We need an unloader for inner-layer circuit panels. Board shops still have someone standing at the end of the etching line, lifting panels off by hand and scratching the copper. The machine should take each flat panel from the line, centre it and lay it on a level pile, which the operator then rolls away. Panels run from 300 x 300 mm up to 650 mm across the line by 550 mm along it, 0.075 to 3.2 mm thick and up to 3 kg. Some have holes in them. A full pile weighs 200 kg. The line runs 900 mm above the floor at up to 8 m/min, and a panel can arrive every 12 seconds. Include a short powered infeed conveyor. Now and then customers will want panels to run straight through to the next machine.

Everything together, ready to run, has to fit in 2.1 m along the line by 2.5 m across it, stay under 2.3 m high with its signal lamp, and weigh less than 550 kg. The shops have single-phase 220 V, and we may draw 800 W. They also have air at 5 to 7 bar. It's a dry, clean indoor floor. People work right beside the machine, so they mustn't be able to reach moving parts. Opening a door or hitting the emergency stop has to halt it without dropping a panel or the pile.

We expect to sell about 120 a year. It's a mid-priced machine: sturdy and tidy, but no money for show. A worn roller should come out without taking the conveyor apart. How you build it and who makes the parts is up to you.

---

## What the panels and the pile demand

The heaviest panel weighs 3 kg, or 29 N. The thinnest is a 0.075 mm sheet that cannot be pushed or slid far. A 200 kg pile is 2000 N; at 650 x 550 mm and 1900 kg/m³ it stands about 294 mm high. The panel's faces may touch only plastic, silicone or foam.

## Getting a panel from the line to the pile

The machine has two bays side by side across the flow. Panels stop on rollers in the far bay and are carried to a pile in the operator's bay.

| Choice | Taken | Alternative and why it loses |
|---|---|---|
| Place of the pile | beside the flow | in line: it blocks the way to the next machine |
| Transfer | lift by suction from above | push across: thin sheets buckle and copper rubs on copper |
| Pile height | pile sinks, its top stays at 900 mm | fixed pile: heads need 375 mm more stroke, and the longer cylinder ends at 1939 mm, so the 1800 mm frame would have to grow |
| Traverse | toothed belt | screw of 20 mm diameter and lead: 2400 rpm, but it whirls near 1050 rpm over 1.4 m |
| Pile lift | ball screw | trapezoidal screw at 35 % efficiency: 2.2 kN from the same motor, against about 2.3 kN needed |

## Stopping and centring a limp sheet

Nine 32 mm PVC rollers stand at 94 mm pitch. At 80 rpm they run 8 m/min. Moving a panel takes about 29 N x 0.5 x 16 mm = 0.23 N m plus bearing and belt drag; the gear motor is rated 2.4 N m.

The stop's face centres a 550 mm panel under both suction heads. A 300 mm panel lies under the front head alone.

Two rows of six acetal pins stand up between the rollers and close from a 700 mm gap to 290 mm. One belt moves both rows in opposite directions, so the middle between them stays put. The stepper's 1.2 N m on a 15.9 mm radius gives 75 N at standstill; 35 N is planned.

## Holding drilled panels

Each head has 33 foam cells of 19 mm, each behind a 2.5 mm orifice. Together they cover 66 x 284 mm² = 187 cm², which holds 94 N at 5 kPa, three times the panel's weight.

With a 300 mm panel, 39 cells are open or cut by its edge. At 5 kPa they leak about 38 m³/h. The blower is rated 80 m³/h in free air.

## Heads that press gently

A 32 mm cylinder between two 16 mm guide rods strokes 160 mm. At 6 bar its rod side lifts 691 mm² x 0.6 MPa = 415 N; the heads and panel weigh about 91 N. Lowering uses only 1 bar, so the heads press with 80 N plus their own 62 N. Full pressure would press with about 545 N. Springs give each head 12 mm of float for panel thickness and level.

Raised, the suction face is 1057 mm high, 133 mm above the pins. That is the room for a sagging sheet.

## Crossing 1050 mm

The carriage and heads weigh an estimated 14 kg, or 17 kg with a panel. They run on one size 20 rail on a 40 x 80 mm beam. Mid-span sag is 167 N x 1864³ / (48 x 70 000 x 754 000) = 0.43 mm.

The limit switches trip 37 mm before the buffers. Stopping there from 0.8 m/s takes 8.6 m/s² x 17 kg = 147 N; the drive peaks at 200 N. Even at that peak, switch and PLC have only 12 ms to react, which is to be tested. A drag chain carries air and signals, and three stretch hoses carry vacuum.

## Carrying 200 kg on two forks

The pile's centre lies 437 mm from the screw: 2000 N x 0.437 m = 875 N m. Forks and pallet raise this to about 940 N m. Four rail blocks, 120 mm apart in height on two columns, take about 3.9 kN each on average. Every panel lies against the stop, so shorter ones pile up nearer the front. At worst, 200 kg of panels 435 mm long stands 92 mm off centre: the front blocks take about 6.5 kN each against a 17.8 kN rating, and the front fork 1460 N. Each fork is 15 mm plate, 64 mm deep where its arm meets the upright: 442 N m / 10 240 mm³ = 43 MPa; even doubled at the inner corner, that is far below S235's yield of 235 MPa.

The gear motor's 5.1 N m on a 5 mm lead gives 5.8 kN at 90 % efficiency. It is keyed straight to the screw, so no belt stands between its spring brake and the pile.

The forks pass between the trolley's deck tubes with 15 mm on each side and leave the pallet on the deck. Wedges centre the trolley; cones centre the pallet.

## Making 120 a year

| Pieces | Material | Process and what it asks |
|---|---|---|
| Frame | S235 tube, 2.5 mm wall | sawn, welded, then drilled; rivet nuts serve closed tubes |
| Covers | DC01, 1.5 mm | laser cut, folded where stiffness is needed |
| Door frames, beam, crossbar | 6063 profile | sawn to length |
| Roller rails | 6061; PVC on the infeed | bearing seats routed in one set-up |
| Suction bodies | 6061 | milled from above, sole faced last |
| Forks | S235 | laser cut, tread welded, then drilled |
| Trolley | 304 tube | sawn or bent, welded, polished |
| Sponges, gaskets | foam | steel-rule die |
| Infeed wheels | silicone | moulded: 12 000 a year repay a tool |
| Pallet | PP plate | routed from its underside |

Motors, rails, screw, cylinder, blower, valves and controls are bought.

## Building it and getting back in

1. Weld and paint the frame; set rivet nuts, feet and castors.
2. Slide in the bench-built pile lift, then push its motor on from below.
3. Fit floor, blower, pipes and wired control box; close the base.
4. Set the conveyor on its sills, push the beam through the far header, and hang the carriage and heads.
5. Fit covers and doors, then join and plug in the infeed conveyor.

With the belt guard unscrewed, two circlips and two set screws free a roller shaft. The shaft slides out, the round belts that link the rollers slip off, and the roller lifts out alone; a driven roller also has its pulley and belt to release.

## Check against the brief

| Target | Verdict |
|---|---|
| Panel sizes | all fit: 290 to 700 mm pin gap, and 550 mm lies under both heads; the hold on panels too short for both heads is to be tested |
| 0.075 mm sheets | to be tested: sag, roller gaps and buckling between the pins. A free edge sinks 9 mm or more before the next roller, so guide strips or a closer pitch must be worked out; 35 N would fold the sheet, so the pins must stop at its set width |
| 3 kg | lifting met by calculation: 94 N of hold at 5 kPa with every cell covered, against 29 N. Braking at 8.6 m/s² adds 26 N sideways and needs a friction of 0.4: to be measured on the foam, or the heads need more cells |
| Panels with holes | to be tested: leakage against the blower's curve |
| Unmarked copper | to be tested |
| 200 kg pile | met by calculation; fork sag to be tested |
| 900 mm, 8 m/min, powered infeed | met: 32 mm rollers at 80 rpm, 50 mm infeed wheels at 51 rpm |
| One panel in 12 s | about 9.5 s: run-in 5.9, pins 2.1, heads 1.0, suction 0.5; to be tested |
| Straight through | met, but two screws under the stop must come out first |
| 2.1 x 2.5 x 2.3 m | to be worked out with the tunnels and curtain: about 1.87 x 2.27 x 2.09 m without them, but with handles, trolley and plug lead |
| Under 550 kg | to be worked out: 480 kg estimated, which leaves 70 kg for the tunnels, curtain and battery supply |
| 220 V, 800 W | to be tested: mains motors total 650 W of output and draw more at full load. Their inputs over a cycle must be added up with the rest, battery charging included; above 800 W, a smaller blower is needed |
| Air at 5 to 7 bar | met: 345 N of lift at 5 bar against 91 N; the regulator takes 10 bar |
| Safe stop | to be tested: a stop keeps suction on, holds the heads and brakes the lift |
| No reach to moving parts | missed: the operator end, both panel openings and the infeed rollers have no guard |
| Roller change | met |
| Mid price | not costed: parts and labour have to be priced at 120 a year |

The missing guards must be solved before sale: tunnels over both panel openings and the whole infeed conveyor, and a light curtain at the operator end, with closed sides and a closed top below the fascia's buttons. The tunnels' length and the curtain's distance have to be worked out from reach and stopping time; the floor space leaves 0.23 m each way. Low head force does not replace them. A mains failure also stops the blower, so a carried panel can fall. A battery supply must keep the blower, its contactor and the PLC that switches it running until the panel has been taken off; its size, price and charging power have to be worked out. The pallet clears the trolley handle by only 15 mm, which makes the dock's buffers and magnet matter. Fingers on the handle could be crushed as the pile sinks, so the curtain must stand outside it.

I have still to draw the tunnels, the curtain and the battery supply into the model below, and I won't release it without all three.

design.py (build123d, millimetres) builds the pieces and their assembly, and ends with product, the parts list, where each made piece names the folder of its shop programs. Its other words: bodies: what moves as one, the first standing still; joins: how the copies of a body hold; joints: a tree, each at 0 in the pose drawn; stops: copies that meet at the end of a range; couples: gears, screws, belts and cables; springs: their two ends; cables: drawn only; order: each copy with the way it comes from, and how far; show: about six seconds of the product at work; carries: the load of its use; yearly: how many are made in a year; spec: the ratings, loads, sizes and flows of such a product; drives: what moves each axis; tools: tool points with their payload. Part 1 of 6:

FILE: design.py
"""Horizontal PCB unloader: roller conveyor, centring fingers, overhead suction gantry, stack lift and trolley."""
import math
from contextlib import contextmanager

from build123d import *


# X is the panel flow, Y runs from the operator end to the far end.
UP, DOWN, FRONT, REAR, NEAR, FAR = (0, 0, 1), (0, 0, -1), (-1, 0, 0), (1, 0, 0), (0, -1, 0), (0, 1, 0)
BOTH = (-1, 1)
PRESS, BUSH_PRESS = 0.02, 0.03  # shouldered bearing seats are this much under size, and a stock sintered bush is this much over
PITCH = {3: 0.5, 4: 0.7, 5: 0.8, 6: 1, 8: 1.25, 10: 1.5, 12: 1, 16: 2}  # M12 x 1 is the sensors' thread
CLEAR = {3: 3.4, 4: 4.5, 5: 5.5, 6: 6.6, 8: 9, 10: 11}
RIVET_NUT = {4: (6, 10.5, 4.5), 5: (7, 12.5, 5.5), 6: (9, 14.5, 6.5)}  # hole, length, length of thread
SENSOR_L, SENSOR_GAP = 56, 1  # a 4 mm inductive switch reaches 1.3 to aluminium; steel gets twice the gap

# Frame
DEPTH, LENGTH, HEIGHT = 870, 1950, 1800
WIDE, SLIM, WALL, TUBE_R, VENT = 60, 30, 2.5, 3, 3.3
BASE_Z, SILL_Z, FASCIA_Z, HEADER_Z = 95, 790, 1370, 1575  # undersides of the rails
BASE_TOP, SILL_TOP, FASCIA_TOP, HEADER_TOP, TOP_Z = BASE_Z + WIDE, SILL_Z + SLIM, FASCIA_Z + SLIM, HEADER_Z + SLIM, HEIGHT - SLIM
SIDE, POST_X, SPAN = DEPTH / 2, (DEPTH - SLIM) / 2, DEPTH - 2 * SLIM
BAY, LONG_RAIL = (LENGTH - 3 * WIDE) / 2, LENGTH - 2 * WIDE
STACK_Y, MID_Y, FEED_Y = WIDE + BAY / 2, LENGTH / 2, LENGTH - WIDE - BAY / 2
GUIDE_X, GUIDE_L, GUIDE_CAP = 361, 712, 3
FOOT_PLATE, FOOT_X, CASTOR_AT, CASTOR_BOLTS = (90, 185, 10), 417, (27, 112), (51.5, 61.5)
FOOT_D, FOOT_PAD = 80, 6
CASTOR, TROLLEY_CASTOR = (63, 30, 81, 24), (75, 36, 100, 30)  # wheel, width over its fork, height, trail
CASTOR_PLATE = (67, 77, 2.5)
TAB, TAB_HOLE = (25, 20, 4), 10
ANGLE, ANGLE_T, ANGLE_W, ANGLE_HOLE = 40, 4, 26, 20

# Covers and fascia
SHEET, FLANGE, GAP, COVER_HOLE = 1.5, 20, 2, 5.5
COVER_STOPS, PAN_STOPS = (-370, 370), (-120, 300)
OPENING, HEADER_H, FASCIA_H = SILL_Z - BASE_TOP, TOP_Z - HEADER_TOP, HEADER_Z - FASCIA_TOP
COVER_H, HOOK_X, HOOK_Y, RIVET_PITCH, LOCK_EDGE = OPENING - 3, 267, 34, 14, 43
LOCKS = [(-HOOK_X, OPENING - LOCK_EDGE, 90), (HOOK_X, OPENING - LOCK_EDGE, 90), (LOCK_EDGE - BAY / 2, OPENING / 2, 180), (BAY / 2 - LOCK_EDGE, OPENING / 2, 0)]
LOCK_D, LOCK_FLATS = 19, 16
HEADER_SCREWS, END_SCREWS, PAN_SCREWS, PAN_SCREW_IN = (-765, -308, 308, 765), (-300, 300), (-160, 100, 360), 12
ROOF_SCREWS = (-860, 0, 860)
ROOF_HOLES = [(s * POST_X, y) for s in BOTH for y in ROOF_SCREWS] + [(0, k * (LENGTH - WIDE) / 2) for k in (-1, 0, 1)]
PLATE_AT, PLATE, PLATE_RIVETS = (832, 95), (113, 68), (103, 58)
SCREEN_AT, SCREEN, SCREEN_CUT = (-285, 87), (203, 147), (192, 138)
BUTTONS = {"White": (-138, 126), "Green": (-138, 57), "Red": (-76, 57)}
STOP_AT, BUTTON_HOLE = (-76, 126), 22.3  # IEC 60947-5-1 panel hole
SPEED_AT, SPEED_CUT, SPEED_PITCH, CLINCH_HOLE = (15, 90), (53, 80), 90, 4.2
SPEED_SCREWS = [(0, s * SPEED_PITCH / 2) for s in BOTH]
TOWER_AT, TOWER_D, TOWER_BODY, TOWER_TIER = (-362, 78), 50, 156, 43
INLET_W, INLET_SCREWS, FAR_SCREWS, FAR_VENTS = 150, (-30, 30), (-280, 280), (140, 440)
SOCKET_AT, GLAND_AT, REGULATOR_AT, AIR_AT, ISOLATOR_AT, OUTER_SPEED_AT, INLET_EARTH = (0, 65), (0, 120), (-15, 230), (50, 190), (0, 355), (0, 455), (45, 65)
SWITCH_GLAND_AT, REGULATOR_H = (50, 290), 40  # for the lead of the regulator's pressure switch
BACK_BOX, BACK_BOX_SCREWS, BACK_BOX_GLANDS, GLAND_Y = (SPAN - 12, 64, 28, 640), (-250, 250), (-325, -175, -138, -76, -40), 88  # width, depth, and lap and length of its flanges
EARTH_XS, EARTH_Y, EARTH_COLLAR, MAIN_EARTH_X, STAND_EARTH_Y = (345, 200), 40, 2, -220, 1700

# Doors
DOOR_H, DOOR_Z = HEADER_Z - SILL_TOP - 2 * GAP, (HEADER_Z + SILL_TOP) / 2
SIDE_LEAF, END_LEAF = (BAY - 3 * GAP) / 2, (SPAN - 3 * GAP) / 2
DOOR_T, DOOR_SKIN, DOOR_WALL, KEY_W, KEY_T, KEY_L, PANE_T, PANE_EDGE = 20, 2.5, 2, 17.6, 15, 55, 5, 23
DOOR_OUTLINE = [(0, 0), (30, 0), (30, -DOOR_SKIN), (22, -DOOR_SKIN), (22, -8), (30, -8), (30, -20), (0, -20)]
DOOR_VOIDS = [[(2, -DOOR_SKIN), (20, -DOOR_SKIN), (20, -18), (2, -18)], [(22, -10), (28, -10), (28, -18), (22, -18)]]
HINGE_RISE, HINGE_H, HINGE_PIN, HINGE_SCREW, HINGE_PITCH = 205, 42, 5.5, 15, 26
HINGE_HOLES = [s * HINGE_RISE + t * HINGE_PITCH / 2 for s in BOTH for t in BOTH]
DOOR_SWINGS = {"front left door": 166, "rear right door": 95}  # these two meet the bridge strip and the outer conveyor; the others fold back
HANDLE_PITCH, HANDLE_EDGE, CATCH_X, CATCH_PITCH = 120, 13, 46, 28

# Roller conveyor and outer wheel conveyor
PASS_Z, ROLLER_D, ROLLER_WALL, ROLLER_L, ROLLER_PITCH, SHAFT_D = 900, 32, 3, 788, 94, 12
ROLLER_Z, ROLLER_XS, DRIVEN = PASS_Z - ROLLER_D / 2, [k * ROLLER_PITCH for k in range(-4, 5)], 6
RAIL_IN, RAIL_T, RAIL_L, RAIL_H = 427.5, 12, 866, 92
B6001, B6004 = (12, 28, 8, 17.1), (20, 42, 12, 27)  # bore, outside, width, inner ring
SHAFT_L, SHAFT_EDGE, SHAFT_SLIP, SEAT_FLOOR, ROLLER_PLAY = 882, 0.4, 0.02, 3, 0.5
BEARING_Y, CLIP_GROOVE = RAIL_IN + SEAT_FLOOR, (11.5, 1.1)  # DIN 471 groove for a 12 mm shaft
CLIP_Y = BEARING_Y + B6001[2] + 0.2
COLLAR_D, COLLAR_BORE, COLLAR_L, BELT_COLLAR_L, SPIGOT_L, COLLAR_SCREW = 34, SHAFT_D + 0.1, 10, 32, 15, 5
SPACER_D, SHORT_SPACER, LONG_SPACER = 16, BEARING_Y - ROLLER_L / 2 - BELT_COLLAR_L, BEARING_Y - ROLLER_L / 2 - COLLAR_L
CORD, GROOVE_ROOT, GROOVE_RIM, GROOVE_W, GROOVES = 5, 38, 46, 6, (15, 24)  # 38 is the least pulley for a 5 mm cord
DRIVE_DROP, DRIVE_STUDS, DRIVE_PLATE_T, DRIVE_SPACER, DRIVE_SPACER_D = 125, (52, 45), 6, 24.5, 14
DRIVE_BELT_Y = RAIL_IN - 9
GEARHEAD, GEARHEAD_BOLTS, GEARHEAD_OFFSET, GEARHEAD_L = 90, 73.5, 18, 60
TIE_X, TIE, TIE_Z = 329, 20, 838
PANEL_STOP, STOP_POST_Y, STOP_POST = (40, 470, 15), 190, (14, 45)  # its face centres a 550 panel under the heads
ARRIVAL_X, TONGUE_T, TONGUE_SCREWS = -2.5 * ROLLER_PITCH, 6, (-16, 16)
STRIP, STRIP_X, STRIP_BRACKETS, BRACKET_H, BRACKET_SLOTS, BRACKET_REACH = (80, 660, 10), -447, 420, 138, 16, 34
STRIP_EDGE, STRIP_BRACKET_T = 3, 4
WHEEL_D, WHEEL_W, WHEEL_BORE, WHEEL_PITCH, WHEELS = 50, 16, ROLLER_D - 1, 72, 10
WHEEL_Z, WHEEL_XS = PASS_Z - WHEEL_D / 2, [(k - 4.5) * ROLLER_PITCH for k in range(10)]
STAND_L, STAND_SPAN, STAND_TOP, OUTER_RAIL_H, STAND_FOOT = BAY + 2 * SLIM, 2 * RAIL_IN, SILL_Z + WIDE, 64, 35
STAND_X, OUTER_SCREWS = SIDE + 5 + STAND_L / 2, (-4 * ROLLER_PITCH, 0, 4 * ROLLER_PITCH)
STAND_LUG, LUG_REACH, LUG_Z = (55, 40, 5), 20, 400
LUG_Y = RAIL_IN + SLIM + LUG_REACH
RAIL_WASHER, POST_WASHER, BLOCK_WASHER, IDLER_WASHER = (18, 6.4, 1.6), (15, 5.3, 1.2), (10, 5.3, 1), (16, 8.4, 1.6)
BELT_GUARD, BELT_GUARD_SCREWS = (10, 31, 48, 54), [k * ROLLER_PITCH for k in (-4.25, -1.25, 1.25, 4.25)]  # lap on the rail, reach, drop and width of its tabs
PULLEY_GUARD, PULLEY_GUARD_SCREWS = (46, 68, 27), [(-38, -15), (38, -15)]
PULLEY_HOOD, PULLEY_HOOD_SCREWS = (52, 20.5, 37, 27), (-15, 15)  # width, reach from the rail, drop below the shaft, notch for the hub

# HTD 5M belts and pulleys
TOOTH, BELT_BACK, BELT_LAND, TOOTH_H, HUB_L, PULLEY_RIM = 5, 1.17, 0.57, 1.9, 8, 1.5
SMALL_TEETH, LARGE_TEETH = 20, 24
SMALL_R, LARGE_R = SMALL_TEETH * TOOTH / math.tau, LARGE_TEETH * TOOTH / math.tau

# Centring unit
GUIDE_D, SLIDER, FINGER_D, FINGER_L, FINGER_XS = 16, (500, 40, 40), 16, 66, [(k + 0.5) * ROLLER_PITCH for k in range(-3, 3)]
OPEN_GAP, SHUT_GAP, CENTRING_Y, CENTRING_BELT_Z = 700, 290, 390, 804
SLIDER_Y, CENTRING_STROKE = (OPEN_GAP + FINGER_D) / 2, (OPEN_GAP - SHUT_GAP) / 2
SHELF_ANGLE, SHELF_ANGLE_T, SHELF_ANGLE_Z, SHELF_ANGLE_BOLTS = 70, 6, 780, 44
RAIL_BOLTS, CENTRING_HOME = [s * x for s in BOTH for x in (SHELF_ANGLE_BOLTS / 2, ROLLER_PITCH, TIE_X)], (25, 60)
DOG, DOG_X, DOG_Y = (15, 28, 30), SMALL_R + BELT_BACK, 3
DOG_SCREWS, SLIDER_BUSH, KEEPER_X = (DOG_Y - 8, DOG_Y + 8), (28, 37), ROLLER_PITCH + 19.5
NEMA23, NEMA34 = (57, 56, 47.14, 38.1, 8, 21), (86, 80, 69.6, 73, 14, 37)  # side, length, bolt square, pilot, shaft, its length

# Traverse
TRAVEL, OVERRUN, BEAM, BEAM_X, BEAM_END = 1050, 45, (40, 80), 102, 26
BEAM_FACE, BEAM_Z, BEAM_FOOT = BEAM_X - BEAM[0] / 2, HEADER_TOP + BEAM[1] / 2, 43
SLOT = [(4.1, 0), (4.1, 2.5), (8, 2.5), (8, 5.5), (4, 9.5)]  # half of a slot 8: across, depth
SLOT_LIP, SLOT_OFFSET = 2.5, 20
BEAM_CORE = [(s * x, s * y) for s in BOTH for x, y in ((8, -28), (8, -9.5), (17.5, -9.5), (17.5, 9.5), (8, 9.5), (8, 28))]
SENSOR_BOX, SENSOR_BOX_Y, SENSOR_BOX_BOLTS = (120, 30, 28), 700, 140
BEAM_PLATE_BOLTS, CHAIN_BOLTS, CLAMP_Y = (-35, 0, 35), 36, 2.5
LIFT_Y, PLATE_T = FEED_Y - 80, 12
TRACK_L, TRACK_Y, TRACK_Z, TRACK_HOLES = 1360, LIFT_Y - TRAVEL / 2, BEAM_Z + SLOT_OFFSET, [60 * k for k in range(-11, 12)]
BLOCK_H, BLOCK_L, BLOCK_BOLTS, BLOCK_THREAD, BLOCK_PITCH = 30, 77.5, (36, 32), 6, 112
HANGER_HEAD, HANGER_NECK, BUFFER_L, STOP_BLOCK, STOP_BOLTS = 97, 48, 25, (60, 25, 47), (32, 52)
TRIP, STOP_Y = HANGER_NECK + 8, TRAVEL / 2 + OVERRUN + HANGER_HEAD + BUFFER_L
SWITCH_YS = (LIFT_Y - TRAVEL - TRIP, LIFT_Y + 20, LIFT_Y + TRIP)
HANGER_X, HANGER_TOP, CLAMP_PAD, CLAMP_BOLTS = BEAM_FACE - BLOCK_H - PLATE_T, 1695, 10, (30, 36)
BELT_X, BELT_Z, MOTOR_Y, IDLER_Y = HANGER_X - CLAMP_PAD - BELT_BACK - LARGE_R, 1622, 1835, 160
BEAM_PLATE_L, JACK_GAP, JACK_X, JACK_EAR, JACK_BOLTS = 100, 10, -18, 14, (-38, -14)
ARM_T, ARM_SCREWS, CHAIN_X, CHAIN_Y, CHAIN_FIX, TRAY_L, TRAY_T, TRAY_Y, TRAY_BOLTS = 8, (10, 56), 155, 50, 890, 700, 2, 1200, 500

# Head lift and suction heads
STROKE, CYLINDER_L, CYLINDER_BOLTS, SHELF_Z, SHELF_T = 160, 254, 32.5, 1295, 15  # ISO 15552, bore 32
HEAD_RISE = 72  # what is left of the stroke above the heads; its lower end presses the sponges on the pass line
ROD_Y, ROD_L, BUSH_BOLTS, SHELF_SCREWS = 52, 330, 27, (-28, 0, 28)
CYLINDER_PORTS, YOKE_BOLTS, BAR_CORE = (14, CYLINDER_L - 14), (-22, 22), 6
BAR, BAR_L, BAR_X, BAR_Z, HEAD_PITCH = 30, 440, -35, 1105, 270
BAR_TOP, HEAD_XS = BAR_Z + BAR / 2, [BAR_X + s * HEAD_PITCH / 2 for s in BOTH]
YOKE_TOP, ROD_SHOULDER = BAR_TOP + PLATE_T, SHELF_Z + SHELF_T - 26 - HEAD_RISE
EXTENSION_L = ROD_SHOULDER - 7 - YOKE_TOP
HEAD, HEAD_Z, HEAD_RIM, HEAD_SOLE, LID_T, SPONGE_T = (100, 350, 14), 995, 18, 4, 6, 10
REBATE, GASKET = (7, 2), (6.5, 3)  # width and height: the lid squeezes the foam by a third
CELLS, CELL_D, ORIFICE = [(i * 29, j * 30) for i in (-1, 0, 1) for j in range(-5, 6)], 19, 2.5
LID_SCREWS = [(s * 44.5, y) for s in BOTH for y in (-165, -55, 55, 165)]
LID_TOP, POST_Y, POST_D, POST_FLANGE, POST_BOLTS, SOCKET_Y, SOCKET_H, FLOAT = HEAD_Z + HEAD[2] + LID_T, 65, 10, (35, 5), 25, 115, 45, 12
SADDLE, SADDLE_ROOF, SADDLE_BOLTS, POST_PLATE_T, POST_BUSH = (40, 60, 40), 7.5, 46, 8, (16, 13, 22, 3)
POST_PLATE_Z = BAR_TOP + SADDLE_ROOF - SADDLE[2] - POST_PLATE_T
SPRING_TOP = POST_PLATE_Z + POST_PLATE_T - POST_BUSH[1]
POST_L, SPRING_L = POST_PLATE_Z + POST_PLATE_T + POST_BUSH[3] - LID_TOP, SPRING_TOP - LID_TOP - POST_FLANGE[1]
POST_SHOULDER, SPRING_D, SPRING_WIRE, SPRING_COILS, SPRING_FREE = 12, 15, 1.2, 11, 65
HEAD_R, CHAMBER_R, SADDLE_GAP, POST_PLAY = 5, 10, BAR + 0.3, 0.1
SOCKET_D, SOCKET_NECK, SOCKET_SPIGOT = 50, (44, 20), 38
TAIL_D, TAIL_BORE, TAIL_L, TAIL_COLLAR, TAIL_GROOVE, TAIL_GROOVES, HOSE_END_D = 36, 30, 30, 4, (34.5, 3), (6, 13.5, 21), 41  # ribbed spigot for a 35 mm hose

# Vacuum line
PIPE_D, PIPE_WALL, FITTING_D, SOCKET_FLOOR, SOCKET_END, CLIP_H = 40, 2, 48, 26, 48, 35
RISER_X, DROP_X, CROSSOVER_Z, RISER_TOP, RISER_CLIPS = CLIP_H - SPAN / 2, -256, 903, 1356, (1060, 1300)
CUFF_L, CUFF_GRIP, CUFF_D, CUFF_SQUEEZE, UNION_D = 44, 20, 48, 1, 62
FITTING_STEP, FILTER_REACH = DROP_X - RISER_X, 30
NIPPLE_L = FITTING_STEP - 2 * SOCKET_FLOOR
PIPE_CLAMP, PIPE_CLAMP_BOLTS, CLAMP_NIP = (71, 30, 29), 52, 0.4  # half of a DIN 3015-1 clamp, group 5
MANIFOLD_X, MANIFOLD_Z, MANIFOLD_YS, MANIFOLD_CLAMPS = -90, HANGER_TOP - PIPE_CLAMP[2], (-62, 168, 168 + FITTING_STEP), (2, 102)
MANIFOLD_TURNS = (0, -25, 0)  # the tee's branch leans to the rear, so that the front head's hose takes up the stroke in a wide bow
HOSE_LUG, HOSE_CLAMP_Y, HOSE_CLAMP_Z = (60, 72, 6), 1050, 1490
FLOOR, FLOOR_T, FLOOR_Y, FLOOR_RAILS, FLOOR_SCREWS = (790, 790), 3, 1515, (-380, 20, 300), (-220, 220)
FLOOR_TOP, MOUNT_H, BLOWER_AT, BLOWER_FEET, BLOWER_PORT = BASE_TOP + FLOOR_T, 20, (80, 1539), (205, 90), (45, -130, 45)
LINE_X, LINE_Z, LINE_Y = BLOWER_AT[0] - BLOWER_PORT[0], FLOOR_TOP + MOUNT_H + BLOWER_PORT[2], MID_Y + FITTING_STEP
VALVE_Y, RELIEF_Y, VALVE_FEET = LINE_Y + FITTING_STEP, LINE_Y + 2 * FITTING_STEP, 90
FILTER_Z, FILTER_TURN = (LINE_Z + CROSSOVER_Z) / 2, -30  # its bowl faces the front cover of the stack bay

# Stack lift
COLUMN, COLUMN_X, COLUMN_FACE, SCREW_Y = (40, 60), 130, -15, 835  # the columns' faces and the carriage are placed from the screw
LIFT_UP, LIFT_DOWN, LIFT_OVERRUN, LIFT_TRIP = 65, 325, 10, 3
COLUMN_BOLTS = [COLUMN_FACE + COLUMN[1] / 2 + s * 15 for s in BOTH]
LIFT_RAILS, LIFT_TOP_RAIL, LIFT_BOLTS, LIFT_BASE_W = (730, 1065), 915, (-125, 0, 125), 310
LIFT_TOP_BOLTS = [(x, s * WIDE / 4) for x in LIFT_BOLTS for s in BOTH]
LIFT_TOP_NOSE = 60  # the top plate reaches over the carriage, and is its hard stop behind the buffers
LIFT_FLOOR, LIFT_ROOF = BASE_TOP + PLATE_T, SILL_Z - PLATE_T
LIFT_MIDDLE, LIFT_TRACK_L, LIFT_TRACK_HOLES = (LIFT_FLOOR + LIFT_ROOF) / 2, 610, [60 * k + 30 for k in range(-5, 5)]
HOUSING_D, HOUSING_H, HOUSING_PILOT, HOUSING_BOLTS, CAP_T = 80, 30, 46, 44, 5
SCREW_Z, SCREW_L, LEAD = LIFT_FLOOR + HOUSING_H, LIFT_ROOF - LIFT_FLOOR - HOUSING_H, 5
NUT_HOLES = [(25.5 * math.cos(math.radians(a)), 25.5 * math.sin(math.radians(a))) for a in (0, 45, 135, 180, 225, 315)]  # DIN 69051 flange
CARRIAGE, CARRIAGE_BACK, LIFT_BLOCK_PITCH = (385, 200, 20), COLUMN_FACE - BLOCK_H, 120
CARRIAGE_Z = LIFT_FLOOR + LIFT_DOWN + LIFT_OVERRUN + CARRIAGE[1] / 2
NUT_BLOCK, NUT_BLOCK_BOLTS, LIFT_BUFFER_X = (120, 80, 40), (90, 20), 46
NUT_Z = LIFT_ROOF - LIFT_UP - LIFT_OVERRUN - BUFFER_L - NUT_BLOCK[2]
FORK_T, FORK_BOLTS, FORK_PINS, FORK_PIN = 15, (-55, 0, 55), (-82, 82), (8, 30)
FORK_X = (CARRIAGE[0] + FORK_T) / 2
FLAG, FLAG_X, FLAG_SCREWS, SWITCH_HEEL = (30, 80, 5), COLUMN_X + COLUMN[0] / 2 + ANGLE_HOLE, (-12, 12), 5
SWITCH_ZS = (CARRIAGE_Z - FLAG[1] / 2 - LIFT_DOWN - LIFT_TRIP, CARRIAGE_Z + FLAG[1] / 2 + LIFT_UP + LIFT_TRIP)
HOUSING_BORE, CAP_NIP, UPRIGHT_T, UPRIGHT_BOLTS = 36, 0.2, 4, [(-11, 30), (11, 30)]
LIFT_SHAFT, GEAR_FLANGE, GEAR_BOLTS, GEAR_H = 14, (120, 10), 100 / math.sqrt(2), 70  # four M6 on a 100 circle
KEYWAY = Location(Plane((0, LIFT_SHAFT / 2 - 3, -76), UP, FAR))  # its floor, in the ball screw
STACK_SENSOR = Location((330, 0, 0), -45) * Pos(0, -UPRIGHT_BOLTS[0][1])  # on its rail, aimed at the edge of the smallest pile
BUFFER_X, MAGNET_X, DOCK_SENSOR_X = 190, -20, 70
WEDGE_SCREWS, WEDGE_L, WEDGE_RAMP, WEDGE_T, DOCK_PLAY = (100, 360, 620), 680, 110, 10, 2

# Pallet and trolley
PALLET, PALLET_Y, PALLET_Z, PALLET_EAR, HAND_SLOT = (730, 770, 10), 363, 825, (85, 42), (120, 190)
PALLET_R, HAND_HOLE, PLUG_T = 6, (80, 44), 3
PALLET_LEAD, LOCATOR, LOCATOR_POCKET, FORK_LOCATORS, DECK_LOCATOR = 45, (26, 13, 2, 7), (28, 7.5), (240, 600), 640  # locator: foot, tip, height of its upright part, height
LOCATOR_SINK = 11.2  # for an ISO 10642 M5 head
FORK_FOOT, TREAD_T = CARRIAGE_Z - CARRIAGE[1] / 2, 6
FORK = [(120, PALLET_Z - TREAD_T), (120, 795), (700, 755), (745, FORK_FOOT), (800, FORK_FOOT), (800, 730), (745, PALLET_Z - TREAD_T)]
TREAD = [(-8, 120), (8, 120), (15, 220), (15, 720), (-85, 720), (-85, 220)]  # outward from the fork's middle; it passes between the tubes of the trolley's deck
CART_W, CART_L, CART_Y, CART_Z, DECK_Z, CART_TUBE, BRACE_TUBE, CART_WALL, CART_R = 520, 685, 5, 110, 515, 30, 25, 1.5, 2
CART_X, CART_RISE, DECK_BAR_X, CART_CROSS_Y = (CART_W - CART_TUBE) / 2, DECK_Z - CART_Z - 2 * CART_TUBE, 85, 320
STRUT_LEAN, SKIRT, CART_PAD = 45, (665, 90, 2), (76, 86, 10)
STRUT_L = CART_RISE / math.cos(math.radians(STRUT_LEAN))
GRIP_D, GRIP_WALL, GRIP_R, GRIP_Z, GRIP_LEG, GRIP_REACH = 25, 2, 50, 407, 203, 195

# Materials, finishes and the names of bought units
STEEL, DC01, GALVANISED, STAINLESS, SHAFT_STEEL = "mild steel S235", "steel DC01", "galvanised steel DX51D", "stainless steel 304", "hardened shaft steel"
ALUMINIUM, PROFILE, ACETAL = "aluminium 6061-T6", "aluminium 6063-T6", "acetal (POM)"
CREAM, DOOR_GREY, ANODISED, POLISHED, WHITE, BLACK = "#e6e0d0 paint", "anodised aluminium", "anodised aluminium", "stainless steel", "#f1f0ee plastic", "black plastic"
FOOT = "levelling foot M16, steel base 80 with pad"
LOCK = "cam lock 19 x 30, cam 54, keyed alike"
SCREEN_UNIT = "7 inch touch screen 24 V 5 W"
BUTTON = "industrial push button 22 mm, flush, 1 NO 1 NC"
TOWER = "LED tower light 50, three tiers, folding foot, 24 V 4 W"
HINGE = "black die-cast butt hinge 50 x 42"
GEAR_MOTOR = "AC speed-control gear motor 220 V 40 W, 15:1, 3.5 N m, with tachometer"
LIFT_MOTOR = "right-angle servo gear motor 220 V 200 W, 10:1, 5.1 N m, keyed hollow shaft 14, with 1.3 N m spring brake and absolute encoder"
BIG_STEPPER = "NEMA 34 stepper motor 86 x 80 with encoder, keyed shaft 14, 4.5 N m, 5.5 A"
SMALL_STEPPER = "NEMA 23 stepper motor 57 x 56, D shaft 8, 1.2 N m, 2.8 A"
TRACK = "profile rail 20, 1360 long, with two standard carriages, 17.8 kN"
LIFT_TRACK = "profile rail 20, 610 long, with two standard carriages, 17.8 kN"
BALL_SCREW = "ball screw and nut 25 x 5, thread 581 long, 16.9 kN"
CYLINDER = "ISO air cylinder 32 x 160, magnetic piston with two reed switches, 483 N at 6 bar"
SMALL_IDLER = "toothed idler HTD 5M, 20 teeth, 9 mm belt, on two ball bearings"
LARGE_IDLER = "toothed idler HTD 5M, 24 teeth, 25 mm belt, on two ball bearings"
MACHINE_WHEEL = "low swivel castor 63, plate 77 x 67, 150 kg"
FREE_WHEEL, BRAKED_WHEEL = "swivel castor 75 x 31 nylon, plate 77 x 67, 100 kg", "swivel castor with brake, 75 x 31 nylon, plate 77 x 67, 100 kg"
THRUST = "angular contact ball bearing 7004, 20 x 42 x 12, sealed"

# Control box: X across, Y up from the floor plate, Z toward the far cover, which is its door
BACKPLATE, BACKPLATE_Y, BACKPLATE_FOOT, BACKPLATE_BOLTS = (750, 520, 2), 1790, 60, (-200, 60, 320)
HOOD_BACK, HOOD_FRONT, HOOD_SCREWS = 25, LENGTH - SHEET - 1 - BACKPLATE_Y, (60, 260, 460)
DIN_L, DIN_X, DIN_YS, DIN_SCREWS, DUCT_YS = 480, -25, (420, 245, 85), (-230, 230), (335, 148)  # EN 60715 top-hat rail 35 x 7.5
DRIVERS = {"Traverse driver": (245, 48, 150, 97), "Centring driver": (297, 34, 118, 76), "Lift driver": (345, 40, 150, 130)}  # place across, width, height, depth
VALVES_AT, AIR_BOLTS = (-320, 190), 120
ENTRY_AT, ENTRY, ENTRY_PITCH = (-300, 34), (122, 42), 11
ENTRY_HOLES = [((i - 4.5) * ENTRY_PITCH, j * ENTRY_PITCH) for i in range(10) for j in (-1, 0, 1)]
DUCT_SLOTS, TRUNK, TRUNK_L, TRUNK_SCREWS = 10, (50, 26), 740, (-355, 355)
TRUNK_Z = HEADER_Z - TRUNK_L / 2
FLOOR_TRUNK, FLOOR_TRUNK_Y, FLOOR_TRUNK_SCREWS = (560, 120, 60), 1410, (-230, 230)
MODULES = {  # rail, place across, (width, height, depth, poles), name, finish, grams
    "PLC": (0, -105, (150, 90, 82, 14), "PLC 24 V 10 W, 24 inputs, 16 transistor outputs with three pulse trains", "#3c3f44 plastic", 520),
    "Safety relay": (0, -220, (45, 100, 112, 4), "two-channel safety relay 24 V with monitored reset, 2 instant and 2 off-delayed NO 6 A", "#e8c020 plastic", 320),
    "Blower contactor": (0, 105, (45, 78, 90, 4), "contactor 9 A with overload relay, coil 24 V", "grey plastic", 420),
    "Conveyor relays": (0, 25, (62, 78, 70, 6), "two-way solid-state relay module 250 V 3 A, inputs 24 V", "#2d5fa8 plastic", 160),
    "Breakers": (1, -205, (72, 82, 74, 4), "residual-current breaker 230 V 10 A 30 mA with two circuit breakers", WHITE, 440),
    "Drive contactor": (1, -130, (45, 78, 90, 4), "safety contactor 12 A with mirror contact, coil 24 V", "grey plastic", 350),
    "Control supply": (1, -50, (40, 125, 114, 4), "rail power supply 230 V to 24 V 5 A 120 W", "aluminium", 600),
    "Motor supply": (1, 60, (63, 125, 114, 6), "rail power supply 230 V to 48 V 5 A 240 W", "aluminium", 1000),
    "Terminal row": (2, DIN_X, (400, 56, 48, 40), "row of 40 rail terminals 2.5 mm2 with earth terminals", "grey plastic", 380),
}


# Features that many pieces share. They act on the part that is being built.
CUT, ON_FLOOR = Mode.SUBTRACT, (Align.CENTER, Align.CENTER, Align.MIN)


def at(x=0, y=0, z=0, z_dir=UP, x_dir=None):
    """A place, with the ways that its own Z and X point."""
    return Location(Plane((x, y, z), x_dir or (FAR if z_dir[0] else REAR), z_dir))


def grid(a, b, x=0, y=0):
    """The four corners of a bolt pattern."""
    return [(x + i * a / 2, y + j * b / 2) for i in BOTH for j in BOTH]


def level(points, z):
    return [(x, y, z) for x, y in points]


def block(x0, x1, y0, y1, z0, z1, mode=Mode.ADD):
    with Locations(((x0 + x1) / 2, (y0 + y1) / 2, (z0 + z1) / 2)):
        Box(abs(x1 - x0), abs(y1 - y0), abs(z1 - z0), mode=mode)


def boss(d, way, length, *starts, mode=Mode.ADD):
    with Locations(*[at(*p, z_dir=way) for p in starts or [(0, 0, 0)]]):
        Cylinder(d / 2, length, align=ON_FLOOR, mode=mode)


def holes(d, way, depth, *starts):
    boss(d, way, depth, *starts, mode=CUT)


def tapped(d, way, depth, *starts, pitch=None):
    """Blind threads, with the tap drill three pitches deeper."""
    pitch = pitch or PITCH[d]
    core, deep = d - pitch, depth + 3 * pitch
    holes(d, way, depth, *starts)
    holes(core, way, deep, *starts)
    with Locations(*[at(*p, z_dir=way) * Pos(0, 0, deep) for p in starts]):
        Cone(core / 2, 0, 0.3 * core, align=ON_FLOOR, mode=CUT)


def outline(points, *voids, r=0):
    with BuildSketch(mode=Mode.PRIVATE) as sketch:
        for k, loop in enumerate((points, *voids)):
            left_turn = sum(a[0] * b[1] - b[0] * a[1] for a, b in zip(loop, [*loop[1:], loop[0]])) > 0
            Polygon(*(loop if left_turn else loop[::-1]), align=None, mode=CUT if k else Mode.ADD)
        if r:
            fillet(sketch.vertices(), r)
    return sketch.sketch


def rounded(w, h, r):
    return outline([(-w / 2, -h / 2), (w / 2, -h / 2), (w / 2, h / 2), (-w / 2, h / 2)], r=r)


def slab(w, h, z0, z1, r=0, x=0, y=0, mode=Mode.ADD):
    extrude(Pos(x, y, z0) * rounded(w, h, r), z1 - z0, dir=UP, mode=mode)


def slot(length, width, turn=0):
    with BuildSketch(mode=Mode.PRIVATE) as sketch:
        SlotOverall(length, width, rotation=turn)
    return sketch.sketch


def hexagon(flats, z0, z1, mode=Mode.ADD):
    corners = [(flats / math.sqrt(3) * math.cos(k * math.pi / 3), flats / math.sqrt(3) * math.sin(k * math.pi / 3)) for k in range(6)]
    extrude(Pos(0, 0, z0) * outline(corners), z1 - z0, dir=UP, mode=mode)


def turned(*profile, place=Location(), mode=Mode.ADD):
    """A profile of (diameter, z) points, revolved about Z."""
    revolve(place * (Plane.XZ * outline([(d / 2, z) for d, z in profile])), Axis.Z.located(place), mode=mode)


def ring(d, bore, z0, z1):
    turned((bore, z0), (d, z0), (d, z1), (bore, z1))


def seat(d, depth, *mouths, out=UP):
    """Bores, each with a lead-in of 0.5."""
    for p in mouths:
        turned((0, 0), (d + 1, 0), (d, -0.5), (d, -depth), (0, -depth), place=at(*p, z_dir=out), mode=CUT)


def rivet_nut_holes(piece, t=WALL):
    for d, out, mouths in RIVET_NUTS[piece]:
        seat(RIVET_NUT[d][0], t, *mouths, out=out)


def tube(x, y, z, wall=WALL, r=TUBE_R):
    """A hollow section about the origin, along its longest size."""
    plane, w, h, length = max((Plane.YZ, y, z, x), (Plane.ZX, z, x, y), (Plane.XY, x, y, z), key=lambda way: way[3])
    extrude(plane * rounded(w, h, r), length / 2, both=True)
    extrude(plane * rounded(w - 2 * wall, h - 2 * wall, r - wall), length / 2, both=True, mode=CUT)


def mitres(length, start, end, reach=40):
    """Saw cuts across a bar that lies along X."""
    a, b = reach * math.tan(math.radians(start)), reach * math.tan(math.radians(end))
    extrude(outline([(-length / 2 - a, -reach), (length / 2 - b, -reach), (length / 2 + b, reach), (-length / 2 + a, reach)]), reach, both=True, mode=Mode.INTERSECT)


def folded(t, *path):
    """The section of a sheet with square bends of inside radius t; the metal lies to the left of the path."""
    points = [Vector(*p) for p in path]
    ways = [(b - a).normalized() for a, b in zip(points, points[1:])]
    lefts = [Vector(-w.Y, w.X) * t for w in ways]
    others = [p + n for p, n in zip(points, [lefts[0], *(a + b for a, b in zip(lefts, lefts[1:])), lefts[-1]])]
    sharp = outline([(p.X, p.Y) for p in points + others[::-1]])
    with BuildSketch(mode=Mode.PRIVATE) as sketch:
        add(sharp)
        for k in range(1, len(points) - 1):
            inner, outer = (others[k], points[k]) if ways[k - 1].cross(ways[k]).Z > 0 else (points[k], others[k])
            fillet(sketch.vertices().sort_by_distance(inner)[0], t)
            fillet(sketch.vertices().sort_by_distance(outer)[0], 2 * t)
    return sketch.sketch


def pan(w, h):
    """A cover with four return flanges: face on z = 0, lower edge on y = 0."""
    extrude(Pos(0, h / 2) * (Plane.XZ * folded(SHEET, (w / 2, -FLANGE), (w / 2, 0), (-w / 2, 0), (-w / 2, -FLANGE))), h / 2 - 2 * SHEET, both=True)
    extrude(Plane.YZ * folded(SHEET, (h, -FLANGE), (h, 0), (0, 0), (0, -FLANGE)), w / 2 - 2 * SHEET, both=True)


def angle(leg, t, width):
    """A cut of equal angle along X, its legs toward +Y and +Z."""
    extrude(Plane.YZ * outline([(0, 0), (leg, 0), (leg, t), (t, t), (t, leg), (0, leg)]), width / 2, both=True)


def slotted(w, h, offsets=(0,)):
    """The outline of a T-slot profile; offsets place the slots of the two faces that are h long."""
    mouth, points = [(-u, d) for u, d in SLOT] + SLOT[::-1], []
    for (nx, ny), reach, half, slots in (((1, 0), w / 2, h / 2, offsets), ((0, 1), h / 2, w / 2, (0,)), ((-1, 0), w / 2, h / 2, offsets), ((0, -1), h / 2, w / 2, (0,))):
        points += [(nx * (reach - d) - ny * u, ny * (reach - d) + nx * u) for u, d in [(-half, 0)] + [(s + u, d) for s in slots for u, d in mouth]]
    return points


def square(side, x=0, y=0):
    return [(x + i * side / 2, y + j * side / 2) for i, j in ((-1, -1), (1, -1), (1, 1), (-1, 1))]


def driver_screws(x, w, h, depth):
    return [(x, DIN_YS[0] + s * (h / 2 - 6)) for s in BOTH]


def air_screws(x, y):
    return [(x, y + s * AIR_BOLTS / 2) for s in BOTH]


def hinge_nuts(top, out, y):
    return 5, out, [(out[0] * SLIM / 2, y, DOOR_Z + z - (top + BASE_Z) / 2) for z in HINGE_HOLES]


# Tube and sheet take rivet nuts: thread, the way out of the face, and the places in the piece
CATCH_NUTS = (4, FAR, [(s * CATCH_X + t * CATCH_PITCH / 2, SLIM / 2, 0) for s in BOTH for t in BOTH])
PAN_NUTS = (4, UP, [(x, PAN_SCREW_IN - WIDE / 2, SLIM / 2) for x in PAN_SCREWS])
LIFT_NUTS = (6, UP, [(x, 0, WIDE / 2) for x in LIFT_BOLTS])
PANEL_SCREWS = [p for size in DRIVERS.values() for p in driver_screws(*size)] + air_screws(*VALVES_AT)
BACK_BOX_NUTS = (4, FAR, [(x, WIDE / 2, 0) for x in BACK_BOX_SCREWS])
RIVET_NUTS = {
    "Front post": [hinge_nuts(HEIGHT, FRONT, WIDE / 2 - HINGE_SCREW)],
    "Rear post": [hinge_nuts(HEIGHT, REAR, WIDE / 2 - HINGE_SCREW)],
    "Front middle post": [hinge_nuts(HEADER_Z, FRONT, HINGE_SCREW - WIDE / 2), (5, REAR, [(SLIM / 2, 0, z - (HEADER_Z + BASE_Z) / 2) for z in RISER_CLIPS])],
    "Rear middle post": [hinge_nuts(HEADER_Z, REAR, HINGE_SCREW - WIDE / 2), (4, FRONT, [(-SLIM / 2, 0, TRUNK_Z + z - (HEADER_Z + BASE_Z) / 2) for z in TRUNK_SCREWS]),
                         (6, REAR, [(SLIM / 2, FEED_Y - LUG_Y - MID_Y, LUG_Z - (HEADER_Z + BASE_Z) / 2)])],
    "Far post": [hinge_nuts(HEIGHT, FAR, WIDE / 2)],
    "Rear far post": [hinge_nuts(HEIGHT, FAR, WIDE / 2), (6, REAR, [(SLIM / 2, FEED_Y + LUG_Y - LENGTH + WIDE / 2, LUG_Z - (HEIGHT + BASE_Z) / 2)])],
    "Door sill": [CATCH_NUTS],
    "Far sill": [CATCH_NUTS],
    "Conveyor sill": [(6, UP, [(s * (RAIL_IN - ANGLE_HOLE), 0, SLIM / 2) for s in BOTH]), (4, NEAR, [((s * STRIP_BRACKETS + t * BRACKET_SLOTS) / 2, -SLIM / 2, 0) for s in BOTH for t in BOTH])],
    "Top rail": [(4, UP, [(x, 0, SLIM / 2) for x in ROOF_SCREWS])],
    "Top cross rail": [(4, UP, [(0, 0, SLIM / 2)])],
    "Fascia rail": [PAN_NUTS, BACK_BOX_NUTS],
    "Beam rail": [PAN_NUTS, BACK_BOX_NUTS, (6, UP, [(s * BEAM_X + t * (BEAM[0] / 2 + ANGLE_HOLE), BEAM_FOOT - WIDE / 2, SLIM / 2) for s in BOTH for t in BOTH])],
    "Floor rail": [(6, UP, [(x, 0, SLIM / 2) for x in FLOOR_SCREWS])],
    "Lift rail": [LIFT_NUTS],
    "Dock rail": [LIFT_NUTS, (6, NEAR, [(x, -SLIM / 2, 0) for x in (-BUFFER_X, MAGNET_X, BUFFER_X)])],
    "Lift top rail": [(6, DOWN, level(LIFT_TOP_BOLTS, -SLIM / 2)), (6, UP, [tuple((STACK_SENSOR * Pos(*p, SLIM / 2)).position) for p in UPRIGHT_BOLTS])],
    "Docking guide": [(6, UP, [(0, y - GUIDE_CAP - GUIDE_L / 2, WIDE / 2) for y in WEDGE_SCREWS])],
    "Stand top rail": [(6, UP, [(x, 0, WIDE / 2) for x in OUTER_SCREWS]),
                       (6, NEAR, [(WHEEL_XS[DRIVEN] + s * DRIVE_STUDS[0] / 2, -SLIM / 2, WHEEL_Z - DRIVE_STUDS[1] - STAND_TOP + WIDE / 2) for s in BOTH])],
    "Hinge stile": [(5, UP, [(x, HINGE_SCREW) for x in HINGE_HOLES])],
    "Chain tray": [(4, UP, [(CHAIN_X - BEAM_X - BEAM[0] / 2 + s * CHAIN_BOLTS / 2, CHAIN_FIX - TRAY_Y, TRAY_T) for s in BOTH])],
    "Floor plate": [(6, UP, level(grid(*BLOWER_FEET, BLOWER_AT[0], BLOWER_AT[1] - FLOOR_Y) + [(LINE_X + s * VALVE_FEET / 2, VALVE_Y - FLOOR_Y) for s in BOTH]
                                  + [(-x, BACKPLATE_Y - BACKPLATE_FOOT + 20 - FLOOR_Y) for x in BACKPLATE_BOLTS], FLOOR_T)),
                    (4, UP, [(-ENTRY_AT[0], FLOOR_TRUNK_Y + y - FLOOR_Y, FLOOR_T) for y in FLOOR_TRUNK_SCREWS])],
    "Backplate": [(4, UP, [(DIN_X + x, y) for x in DIN_SCREWS for y in DIN_YS + DUCT_YS] + PANEL_SCREWS),
                  *[(4, (s, 0, 0), [(s * BACKPLATE[0] / 2, y, -PAN_SCREW_IN) for y in HOOD_SCREWS]) for s in BOTH]],
    "Inlet panel": [(4, UP, air_screws(*REGULATOR_AT))],
}


# Standard fasteners and bearings
def make_cap_screw(d, length):
    head, key = {3: (5.5, 2.5), 4: (7, 3), 5: (8.5, 4), 6: (10, 5), 8: (13, 6), 10: (16, 8)}[d]
    with BuildPart() as screw:
        turned((0, -length), (d - 1, -length), (d, 0.5 - length), (d, 0), (head, 0), (head, 0.9 * d), (0.9 * head, d), (0, d))
        hexagon(key, 0.45 * d, d, CUT)
    return screw.part


def make_button_screw(d, length):
    head, key = {3: (5.7, 2), 4: (7.6, 2.5), 6: (10.5, 4)}[d]
    with BuildPart() as screw:
        turned((0, -length), (d - 1, -length), (d, 0.5 - length), (d, 0), (head, 0), (head, 0.08 * d), (0.9 * head, 0.22 * d), (0.45 * head, 0.55 * d), (0, 0.55 * d))
        hexagon(key, 0.2 * d, d, CUT)
    return screw.part


def make_countersunk_screw(d, length):
    with BuildPart() as screw:
        turned((0, -length), (d - 1, -length), (d, 0.5 - length), (d, -0.62 * d), (2.24 * d, 0), (0, 0))
        hexagon(0.6 * d, -0.44 * d, 0, CUT)
    return screw.part


def make_set_screw(d, length):
    with BuildPart() as screw:
        turned((0, -length), (d - 1, -length), (d, 0.5 - length), (d, 0), (0, 0))
        hexagon(d / 2, -2, 0, CUT)
    return screw.part


def make_rivet(d, grip):
    head = [(d, 0), (1.75 * d, 0), (1.3 * d, 0.35 * d), (0.6 * d, 0.55 * d), (0, 0.6 * d)]
    with BuildPart() as rivet:
        turned(*[(across, -grip - z) for across, z in head[::-1]], *head)
    return rivet.part


def make_spring_pin(d, length):
    """ISO 8752: slotted, and oversize until it is driven in."""
    with BuildPart() as pin:
        turned((d - 3, 0), (d - 0.5, 0), (d + 2 * PRESS, -2), (d + 2 * PRESS, 2 - length), (d - 0.5, -length), (d - 3, -length))
        block(0, d, -0.4, 0.4, -length, 0, CUT)
    return pin.part


def circlip(bore, t, band, lug, eye):
    """DIN 471, as it sits in its groove."""
    with BuildPart() as clip:
        boss(bore + 1.6 * band, UP, t, (0, 0.2 * band))
        slab(2.9 * lug, 1.5 * lug, 0, t, lug / 2, y=-bore / 2 - lug / 8)
        holes(bore, UP, t)
        slab(0.9 * lug, bore, 0, t, y=-bore / 2, mode=CUT)
        holes(eye, UP, t, *[(s * 0.95 * lug, -bore / 2 - lug / 3) for s in BOTH])
    return clip.part


def nut(d, flats, height):
    with BuildPart() as part:
        hexagon(flats, 0, height)
        holes(d, UP, height)
    return part.part


def rivet_nut(d):
    hole, length, thread = RIVET_NUT[d]
    with BuildPart() as part:
        turned((d, -length), (hole, -length), (hole, -0.5), (hole + 1, 0), (d + 0.7, 0), (d + 0.7, thread - length), (d, thread - length))
    return part.part


def make_rivet_nut_m4():
    return rivet_nut(4)


def make_rivet_nut_m5():
    return rivet_nut(5)


def make_rivet_nut_m6():
    return rivet_nut(6)


def sleeve(d, bore, length):
    with BuildPart() as part:
        ring(d, bore, 0, length)
    return part.part


def flanged_bush(bore, d, length, flange, t):
    with BuildPart() as bush:
        turned((bore, -length), (d - 1, -length), (d, 0.5 - length), (d, 0), (flange, 0), (flange, t), (bore, t))
    return bush.part


def ground_rod(d, length, thread, ends):
    """A guide shaft along Z, tapped at one or both ends."""
    with BuildPart() as rod:
        boss(d, UP, length)
        chamfer(rod.edges().filter_by(GeomType.CIRCLE), SHAFT_EDGE)
        for way, z in ((UP, 0), (DOWN, length))[:ends]:
            tapped(thread, way, 2.5 * thread, (0, 0, z))
    return rod.part


# Welded frame
def frame_tube(piece, *size):
    with BuildPart() as part:
        tube(*size)
        rivet_nut_holes(piece)
    return part.part


def make_front_post():
    return frame_tube("Front post", SLIM, WIDE, HEIGHT - BASE_Z)


def make_rear_post():
    return frame_tube("Rear post", SLIM, WIDE, HEIGHT - BASE_Z)


def make_front_middle_post():
    return frame_tube("Front middle post", SLIM, WIDE, HEADER_Z - BASE_Z)


def make_rear_middle_post():
    return frame_tube("Rear middle post", SLIM, WIDE, HEADER_Z - BASE_Z)


def make_far_post():
    return frame_tube("Far post", SLIM, WIDE, HEIGHT - BASE_Z)


def make_rear_far_post():
    return frame_tube("Rear far post", SLIM, WIDE, HEIGHT - BASE_Z)


def make_base_rail():
    with BuildPart() as rail:
        tube(BAY, SLIM, WIDE)
        holes(VENT, UP, WALL, (0, 0, -WIDE / 2))
    return rail.part


def make_far_base_rail():
    with BuildPart() as rail:
        tube(SPAN, SLIM, WIDE)
        holes(VENT, UP, WALL, (0, 0, -WIDE / 2))
    return rail.part


def make_door_sill():
    return frame_tube("Door sill", BAY, SLIM, SLIM)


def make_far_sill():
    return frame_tube("Far sill", SPAN, SLIM, SLIM)


def make_conveyor_sill():
    return frame_tube("Conveyor sill", BAY, SLIM, SLIM)


def make_header_rail():
    with BuildPart() as rail:
        tube(LONG_RAIL, SLIM, SLIM)
        holes(VENT, DOWN, WALL, (0, 0, SLIM / 2))
    return rail.part


def make_top_rail():
    return frame_tube("Top rail", LONG_RAIL, SLIM, SLIM)


def make_top_cross_rail():
    return frame_tube("Top cross rail", SPAN, WIDE, SLIM)


def make_fascia_rail():
    return frame_tube("Fascia rail", SPAN, WIDE, SLIM)


def make_beam_rail():
    return frame_tube("Beam rail", SPAN, WIDE, SLIM)


def make_floor_rail():
    return frame_tube("Floor rail", SPAN, SLIM, SLIM)


def make_lift_rail():
    return frame_tube("Lift rail", SPAN, SLIM, WIDE)


def make_dock_rail():
    with BuildPart() as rail:
        tube(SPAN, SLIM, WIDE)
        rivet_nut_holes("Dock rail")
        holes(12, FAR, WALL, (DOCK_SENSOR_X, -SLIM / 2, 0))
        holes(20, NEAR, WALL, (DOCK_SENSOR_X, SLIM / 2, 0))
    return rail.part


def make_lift_top_rail():
    return frame_tube("Lift top rail", SPAN, WIDE, SLIM)


def make_docking_guide():
    return frame_tube("Docking guide", SLIM, GUIDE_L, WIDE)


def make_guide_cap():
    with BuildPart() as cap:
        slab(SLIM, WIDE, 0, GUIDE_CAP, TUBE_R)
    return cap.part

def make_foot_plate():
    w, length, t = FOOT_PLATE
    with BuildPart() as plate:
        slab(w, length, -t / 2, t / 2, TUBE_R, FOOT_X - SIDE + w / 2, (length - WIDE) / 2)
        holes(16, DOWN, t, (0, 0, t / 2))
        holes(8, DOWN, t, *level(grid(*CASTOR_BOLTS, *CASTOR_AT), t / 2))
    return plate.part


def make_cover_tab():
    with BuildPart() as tab:
        slab(TAB[0], TAB[1], -TAB[2], 0, y=TAB[1] / 2)
        holes(4, DOWN, TAB[2], (0, TAB_HOLE))
    return tab.part


def make_angle_bracket():
    with BuildPart() as bracket:
        angle(ANGLE, ANGLE_T, ANGLE_W)
        holes(7.5, UP, ANGLE_T, (0, ANGLE_HOLE, 0))
        holes(7.5, FAR, ANGLE_T, (0, 0, ANGLE_HOLE))
    return bracket.part


# Feet and castors
def make_levelling_foot():
    with BuildPart() as foot:
        turned((0, FOOT_PAD), (FOOT_D, FOOT_PAD), (FOOT_D, 16), (FOOT_D - 8, 21), (34, 33), (16, 34), (16, 114), (14, 115), (0, 115))
        hexagon(22, 33, 45)
    return foot.part


def make_foot_pad():
    with BuildPart() as pad:
        turned((0, 0), (FOOT_D - 6, 0), (FOOT_D - 2, 2), (FOOT_D - 2, FOOT_PAD), (0, FOOT_PAD))
    return pad.part


def make_foot_nut():
    return nut(16, 24, 14.8)


def castor_fork(d, width, height, trail, pedal=False):
    """Top plate on z = 0; the wheel trails toward -Y."""
    axle = d / 2 - height
    with BuildPart() as fork:
        slab(*CASTOR_PLATE[:2], -CASTOR_PLATE[2], 0, 6)
        holes(8.2, DOWN, CASTOR_PLATE[2], *grid(*CASTOR_BOLTS))
        boss(52, DOWN, 14)
        cheek = Plane.YZ * outline([(22, -11), (20, -32), (10 - trail, axle - 11), (-12 - trail, axle - 9), (-14 - trail, -11)], r=4)
        extrude(cheek, width / 2 + 1, both=True)
        block(2 - width / 2, width / 2 - 2, -d, d, -height, -15, CUT)
        boss(10, REAR, width, (-width / 2, -trail, axle))
        for s in BOTH:
            boss(16, (s, 0, 0), 5, (s * (width / 2 + 1), -trail, axle))
        if pedal:
            extrude(Plane.YZ * outline([(-36, -11), (-66, -15), (-78, -24), (-100, -22), (-100, -26), (-76, -29), (-64, -20), (-36, -16)]), 14, both=True)
    return fork.part


def castor_wheel(d, width, height, trail):
    with BuildPart() as wheel:
        boss(d, REAR, width - 5, (2.5 - width / 2, -trail, d / 2 - height))
        fillet(wheel.edges().filter_by(GeomType.CIRCLE), 5)
        holes(10.1, REAR, width, (-width / 2, -trail, d / 2 - height))
    return wheel.part


def make_castor_fork():
    return castor_fork(*CASTOR)


def make_castor_wheel():
    return castor_wheel(*CASTOR)


# Earthing
def make_earth_stud():
    with BuildPart() as stud:
        turned((0, 0), (12, 0), (12, EARTH_COLLAR), (5, EARTH_COLLAR), (5, 11.5), (4, 12), (0, 12))
    return stud.part


LUG_HOLE = 5.3  # hole in the palm
LUG_B = 8.5  # palm width
LUG_T = 1.7  # palm thickness
LUG_L = 20  # length overall
LUG_TUBE = 4.8  # tube diameter
LUG_INNER = 3.1  # tube bore
LUG_BARREL = 7  # tube length for the crimp


def make_earth_ring():
    end = LUG_L - LUG_B / 2
    with BuildPart() as lug:
        with BuildSketch():
            Circle(LUG_B / 2)
            with Locations((LUG_B / 4, 0)):
                Rectangle(LUG_B / 2 + 0.2, LUG_B)
            Circle(LUG_HOLE / 2, mode=Mode.SUBTRACT)
        extrude(amount=LUG_T)
        with BuildSketch(Plane.YZ.offset(LUG_B / 2)):  # the flat palm opens into the tube
            with Locations((0, LUG_T / 2)):
                RectangleRounded(LUG_B, LUG_T, 0.2 * LUG_T)
        with BuildSketch(Plane.YZ.offset(end - LUG_BARREL)):
            with Locations((0, LUG_TUBE / 2)):
                RectangleRounded(LUG_TUBE, LUG_TUBE, LUG_TUBE / 2 - 0.02)  # as good as round
        loft()
        with BuildSketch(Plane.YZ.offset(end - LUG_BARREL)):
            with Locations((0, LUG_TUBE / 2)):
                Circle(LUG_TUBE / 2)
        extrude(amount=LUG_BARREL)
        with BuildSketch(Plane.YZ.offset(end)):
            with Locations((0, LUG_TUBE / 2)):
                Circle(LUG_INNER / 2)
        extrude(amount=-LUG_BARREL, mode=Mode.SUBTRACT)
        with Locations((end - LUG_BARREL + 1.3, 0, LUG_TUBE)):
            Cylinder(0.8, LUG_TUBE, mode=Mode.SUBTRACT)  # to see that the wire is home
    return lug.part


def make_earth_nut():
    with BuildPart() as part:
        hexagon(8, 0, 6.2)
        turned((5, 0), (7.9, 0), (9.4, 0.5), (9.4, 4.2), (7.9, 4.7), (7.5, 4.7), (6.4, 6.2), (5, 6.2), mode=Mode.INTERSECT)
    return part.part


# Covers
def make_lower_cover():
    with BuildPart() as cover:
        pan(BAY - 2 * GAP, COVER_H)
        for x, y, turn in LOCKS:
            with BuildSketch(Location((x, y, 0), turn)):
                Circle(LOCK_D / 2 + 0.15)
                Rectangle(2 * LOCK_D, LOCK_FLATS + 0.3, mode=Mode.INTERSECT)
            extrude(amount=-SHEET, mode=CUT)
        holes(3.2, DOWN, SHEET, *[(s * HOOK_X + t * RIVET_PITCH / 2, HOOK_Y) for s in BOTH for t in BOTH])
    return cover.part


def make_cover_hook():
    with BuildPart() as hook:
        extrude(Plane.YZ * folded(SHEET, (HOOK_Y + 10, -SHEET), (12, -SHEET), (12, -SLIM - 0.5), (-8, -SLIM - 0.5)), 14, both=True)
        holes(3.2, DOWN, 2 * SHEET, *[(t * RIVET_PITCH / 2, HOOK_Y) for t in BOTH])
    return hook.part


def make_cam_lock_barrel():
    with BuildPart() as barrel:
        boss(LOCK_D, DOWN, 26)
        slab(2 * LOCK_D, LOCK_FLATS, -SLIM, 0, mode=Mode.INTERSECT)
        turned((0, 0), (28, 0), (28, 2), (23, 5), (16, 5), (16, 4), (0, 4))
        slab(8, 2, -8, 4, mode=CUT)
        slab(8, 8, -SLIM - 2, -26)
    return barrel.part


def make_cam_lock_nut():
    return nut(LOCK_D, 24, 4)


def make_cam_lock_tongue():
    with BuildPart() as tongue:
        slab(64, 18, -SLIM - 2, -SLIM, 6, 22)
        slab(8, 8, -SLIM - 2, -SLIM, mode=CUT)
        hexagon(12, -SLIM - 5, -SLIM - 2)
    return tongue.part


def cover_screws(w, h, xs):
    """Along the lower and upper edges; the long header covers have one more at each end."""
    ends = [(s * (w / 2 - TAB_HOLE), h / 2) for s in BOTH] if w == LONG_RAIL else []
    return [(x, y) for x in xs for y in (TAB_HOLE, h - TAB_HOLE)] + ends


def flat_cover(w, h, xs):
    """A screwed sheet for an opening w x h: face on z = 0, the opening's lower edge on y = 0."""
    slab(w - 2 * GAP, h - 2 * GAP, -SHEET, 0, 2, y=h / 2)
    holes(COVER_HOLE, DOWN, SHEET, *cover_screws(w, h, xs))


def controller_cut(x, y):
    slab(*SPEED_CUT, -SHEET, 0, 1, x, y, CUT)
    holes(CLINCH_HOLE, DOWN, SHEET, *[(x + u, y + v) for u, v in SPEED_SCREWS])


def make_front_header_cover():
    with BuildPart() as cover:
        flat_cover(LONG_RAIL, HEADER_H, HEADER_SCREWS)
        holes(3.2, DOWN, SHEET, *grid(*PLATE_RIVETS, *PLATE_AT))
    return cover.part


def make_rear_header_cover():
    with BuildPart() as cover:
        flat_cover(LONG_RAIL, HEADER_H, HEADER_SCREWS)
    return cover.part


def make_far_header_cover():
    with BuildPart() as cover:
        flat_cover(SPAN, HEADER_H, END_SCREWS)
    return cover.part


def make_far_cover():
    with BuildPart() as cover:
        flat_cover(SPAN - INLET_W, OPENING, FAR_SCREWS)
        with BuildSketch():
            with Locations(*[(0, y) for y in FAR_VENTS]), GridLocations(100, 16, 3, 6):
                SlotOverall(80, 6)
        extrude(amount=-SHEET, mode=CUT)
    return cover.part


def make_inlet_panel():
    with BuildPart() as panel:
        flat_cover(INLET_W, OPENING, INLET_SCREWS)
        holes(BUTTON_HOLE, DOWN, SHEET, ISOLATOR_AT)
        holes(20.3, DOWN, SHEET, SOCKET_AT, GLAND_AT, AIR_AT, SWITCH_GLAND_AT)
        controller_cut(*OUTER_SPEED_AT)
        rivet_nut_holes("Inlet panel", SHEET)
    return panel.part


def make_roof():
    with BuildPart() as roof:
        slab(DEPTH - 2 * GAP, LENGTH - 2 * GAP, 0, SHEET, TUBE_R)
        holes(COVER_HOLE, UP, SHEET, *ROOF_HOLES)
        holes(20.3, UP, SHEET, (TOWER_AT[0], TOWER_AT[1] - MID_Y))
    return roof.part


def make_rating_plate():
    with BuildPart() as plate:
        slab(*PLATE, 0, SHEET, 3)
        holes(3.2, UP, SHEET, *grid(*PLATE_RIVETS))
    return plate.part


def end_pan(h):
    pan(SPAN - GAP, h - SHEET)
    holes(COVER_HOLE, FAR, SHEET, *[(x, 0, -PAN_SCREW_IN) for x in PAN_SCREWS])


def make_end_header():
    with BuildPart() as header:
        end_pan(HEADER_H)
    return header.part


def make_fascia():
    with BuildPart() as fascia:
        end_pan(FASCIA_H)
        slab(*SCREEN_CUT, -SHEET, 0, 1, *SCREEN_AT, CUT)
        controller_cut(*SPEED_AT)
        holes(BUTTON_HOLE, DOWN, SHEET, STOP_AT, *BUTTONS.values())
    return fascia.part


def make_fascia_back():
    """Shuts in the controls' terminals; its flanges lie on z = 0, on the backs of the two rails."""
    w, depth, lap, flange = BACK_BOX
    with BuildPart() as box:
        extrude(Plane.YZ * folded(SHEET, (-lap, 0), (0, 0), (0, depth), (FASCIA_H, depth), (FASCIA_H, 0), (FASCIA_H + lap, 0)), w / 2 - SHEET, both=True)
        for s in BOTH:  # room for the earth rings
            block(s * flange / 2, s * w, -2 * lap, FASCIA_H + 2 * lap, -1, 9, CUT)
        extrude(Pos(0, FASCIA_H / 2) * (Plane.XZ * folded(SHEET, (-w / 2, 0), (-w / 2, depth), (w / 2, depth), (w / 2, 0))), FASCIA_H / 2 - SHEET, both=True)
        holes(COVER_HOLE, UP, SHEET, *[(x, y) for x in BACK_BOX_SCREWS for y in (-SLIM / 2, FASCIA_H + SLIM / 2)])
        holes(20.3, FAR, SHEET, *[(-x, FASCIA_H, GLAND_Y - WIDE) for x in BACK_BOX_GLANDS])
    return box.part


# Controls on the fascia, and the tower light
def make_touch_screen():
    with BuildPart() as case:
        slab(*SCREEN, 0, 6, 4)
        chamfer(case.edges().group_by(Axis.Z)[-1], 1.5)
        slab(156, 90, 4.5, 6, y=5, mode=CUT)
        slab(SCREEN_CUT[0] - 1, SCREEN_CUT[1] - 1, -36, 0, 2)
        block(-60, -20, -50, -38, -44, -36)
    return case.part


def make_screen_glass():
    with BuildPart() as glass:
        slab(156, 90, 4.5, 5.5, y=5)
    return glass.part
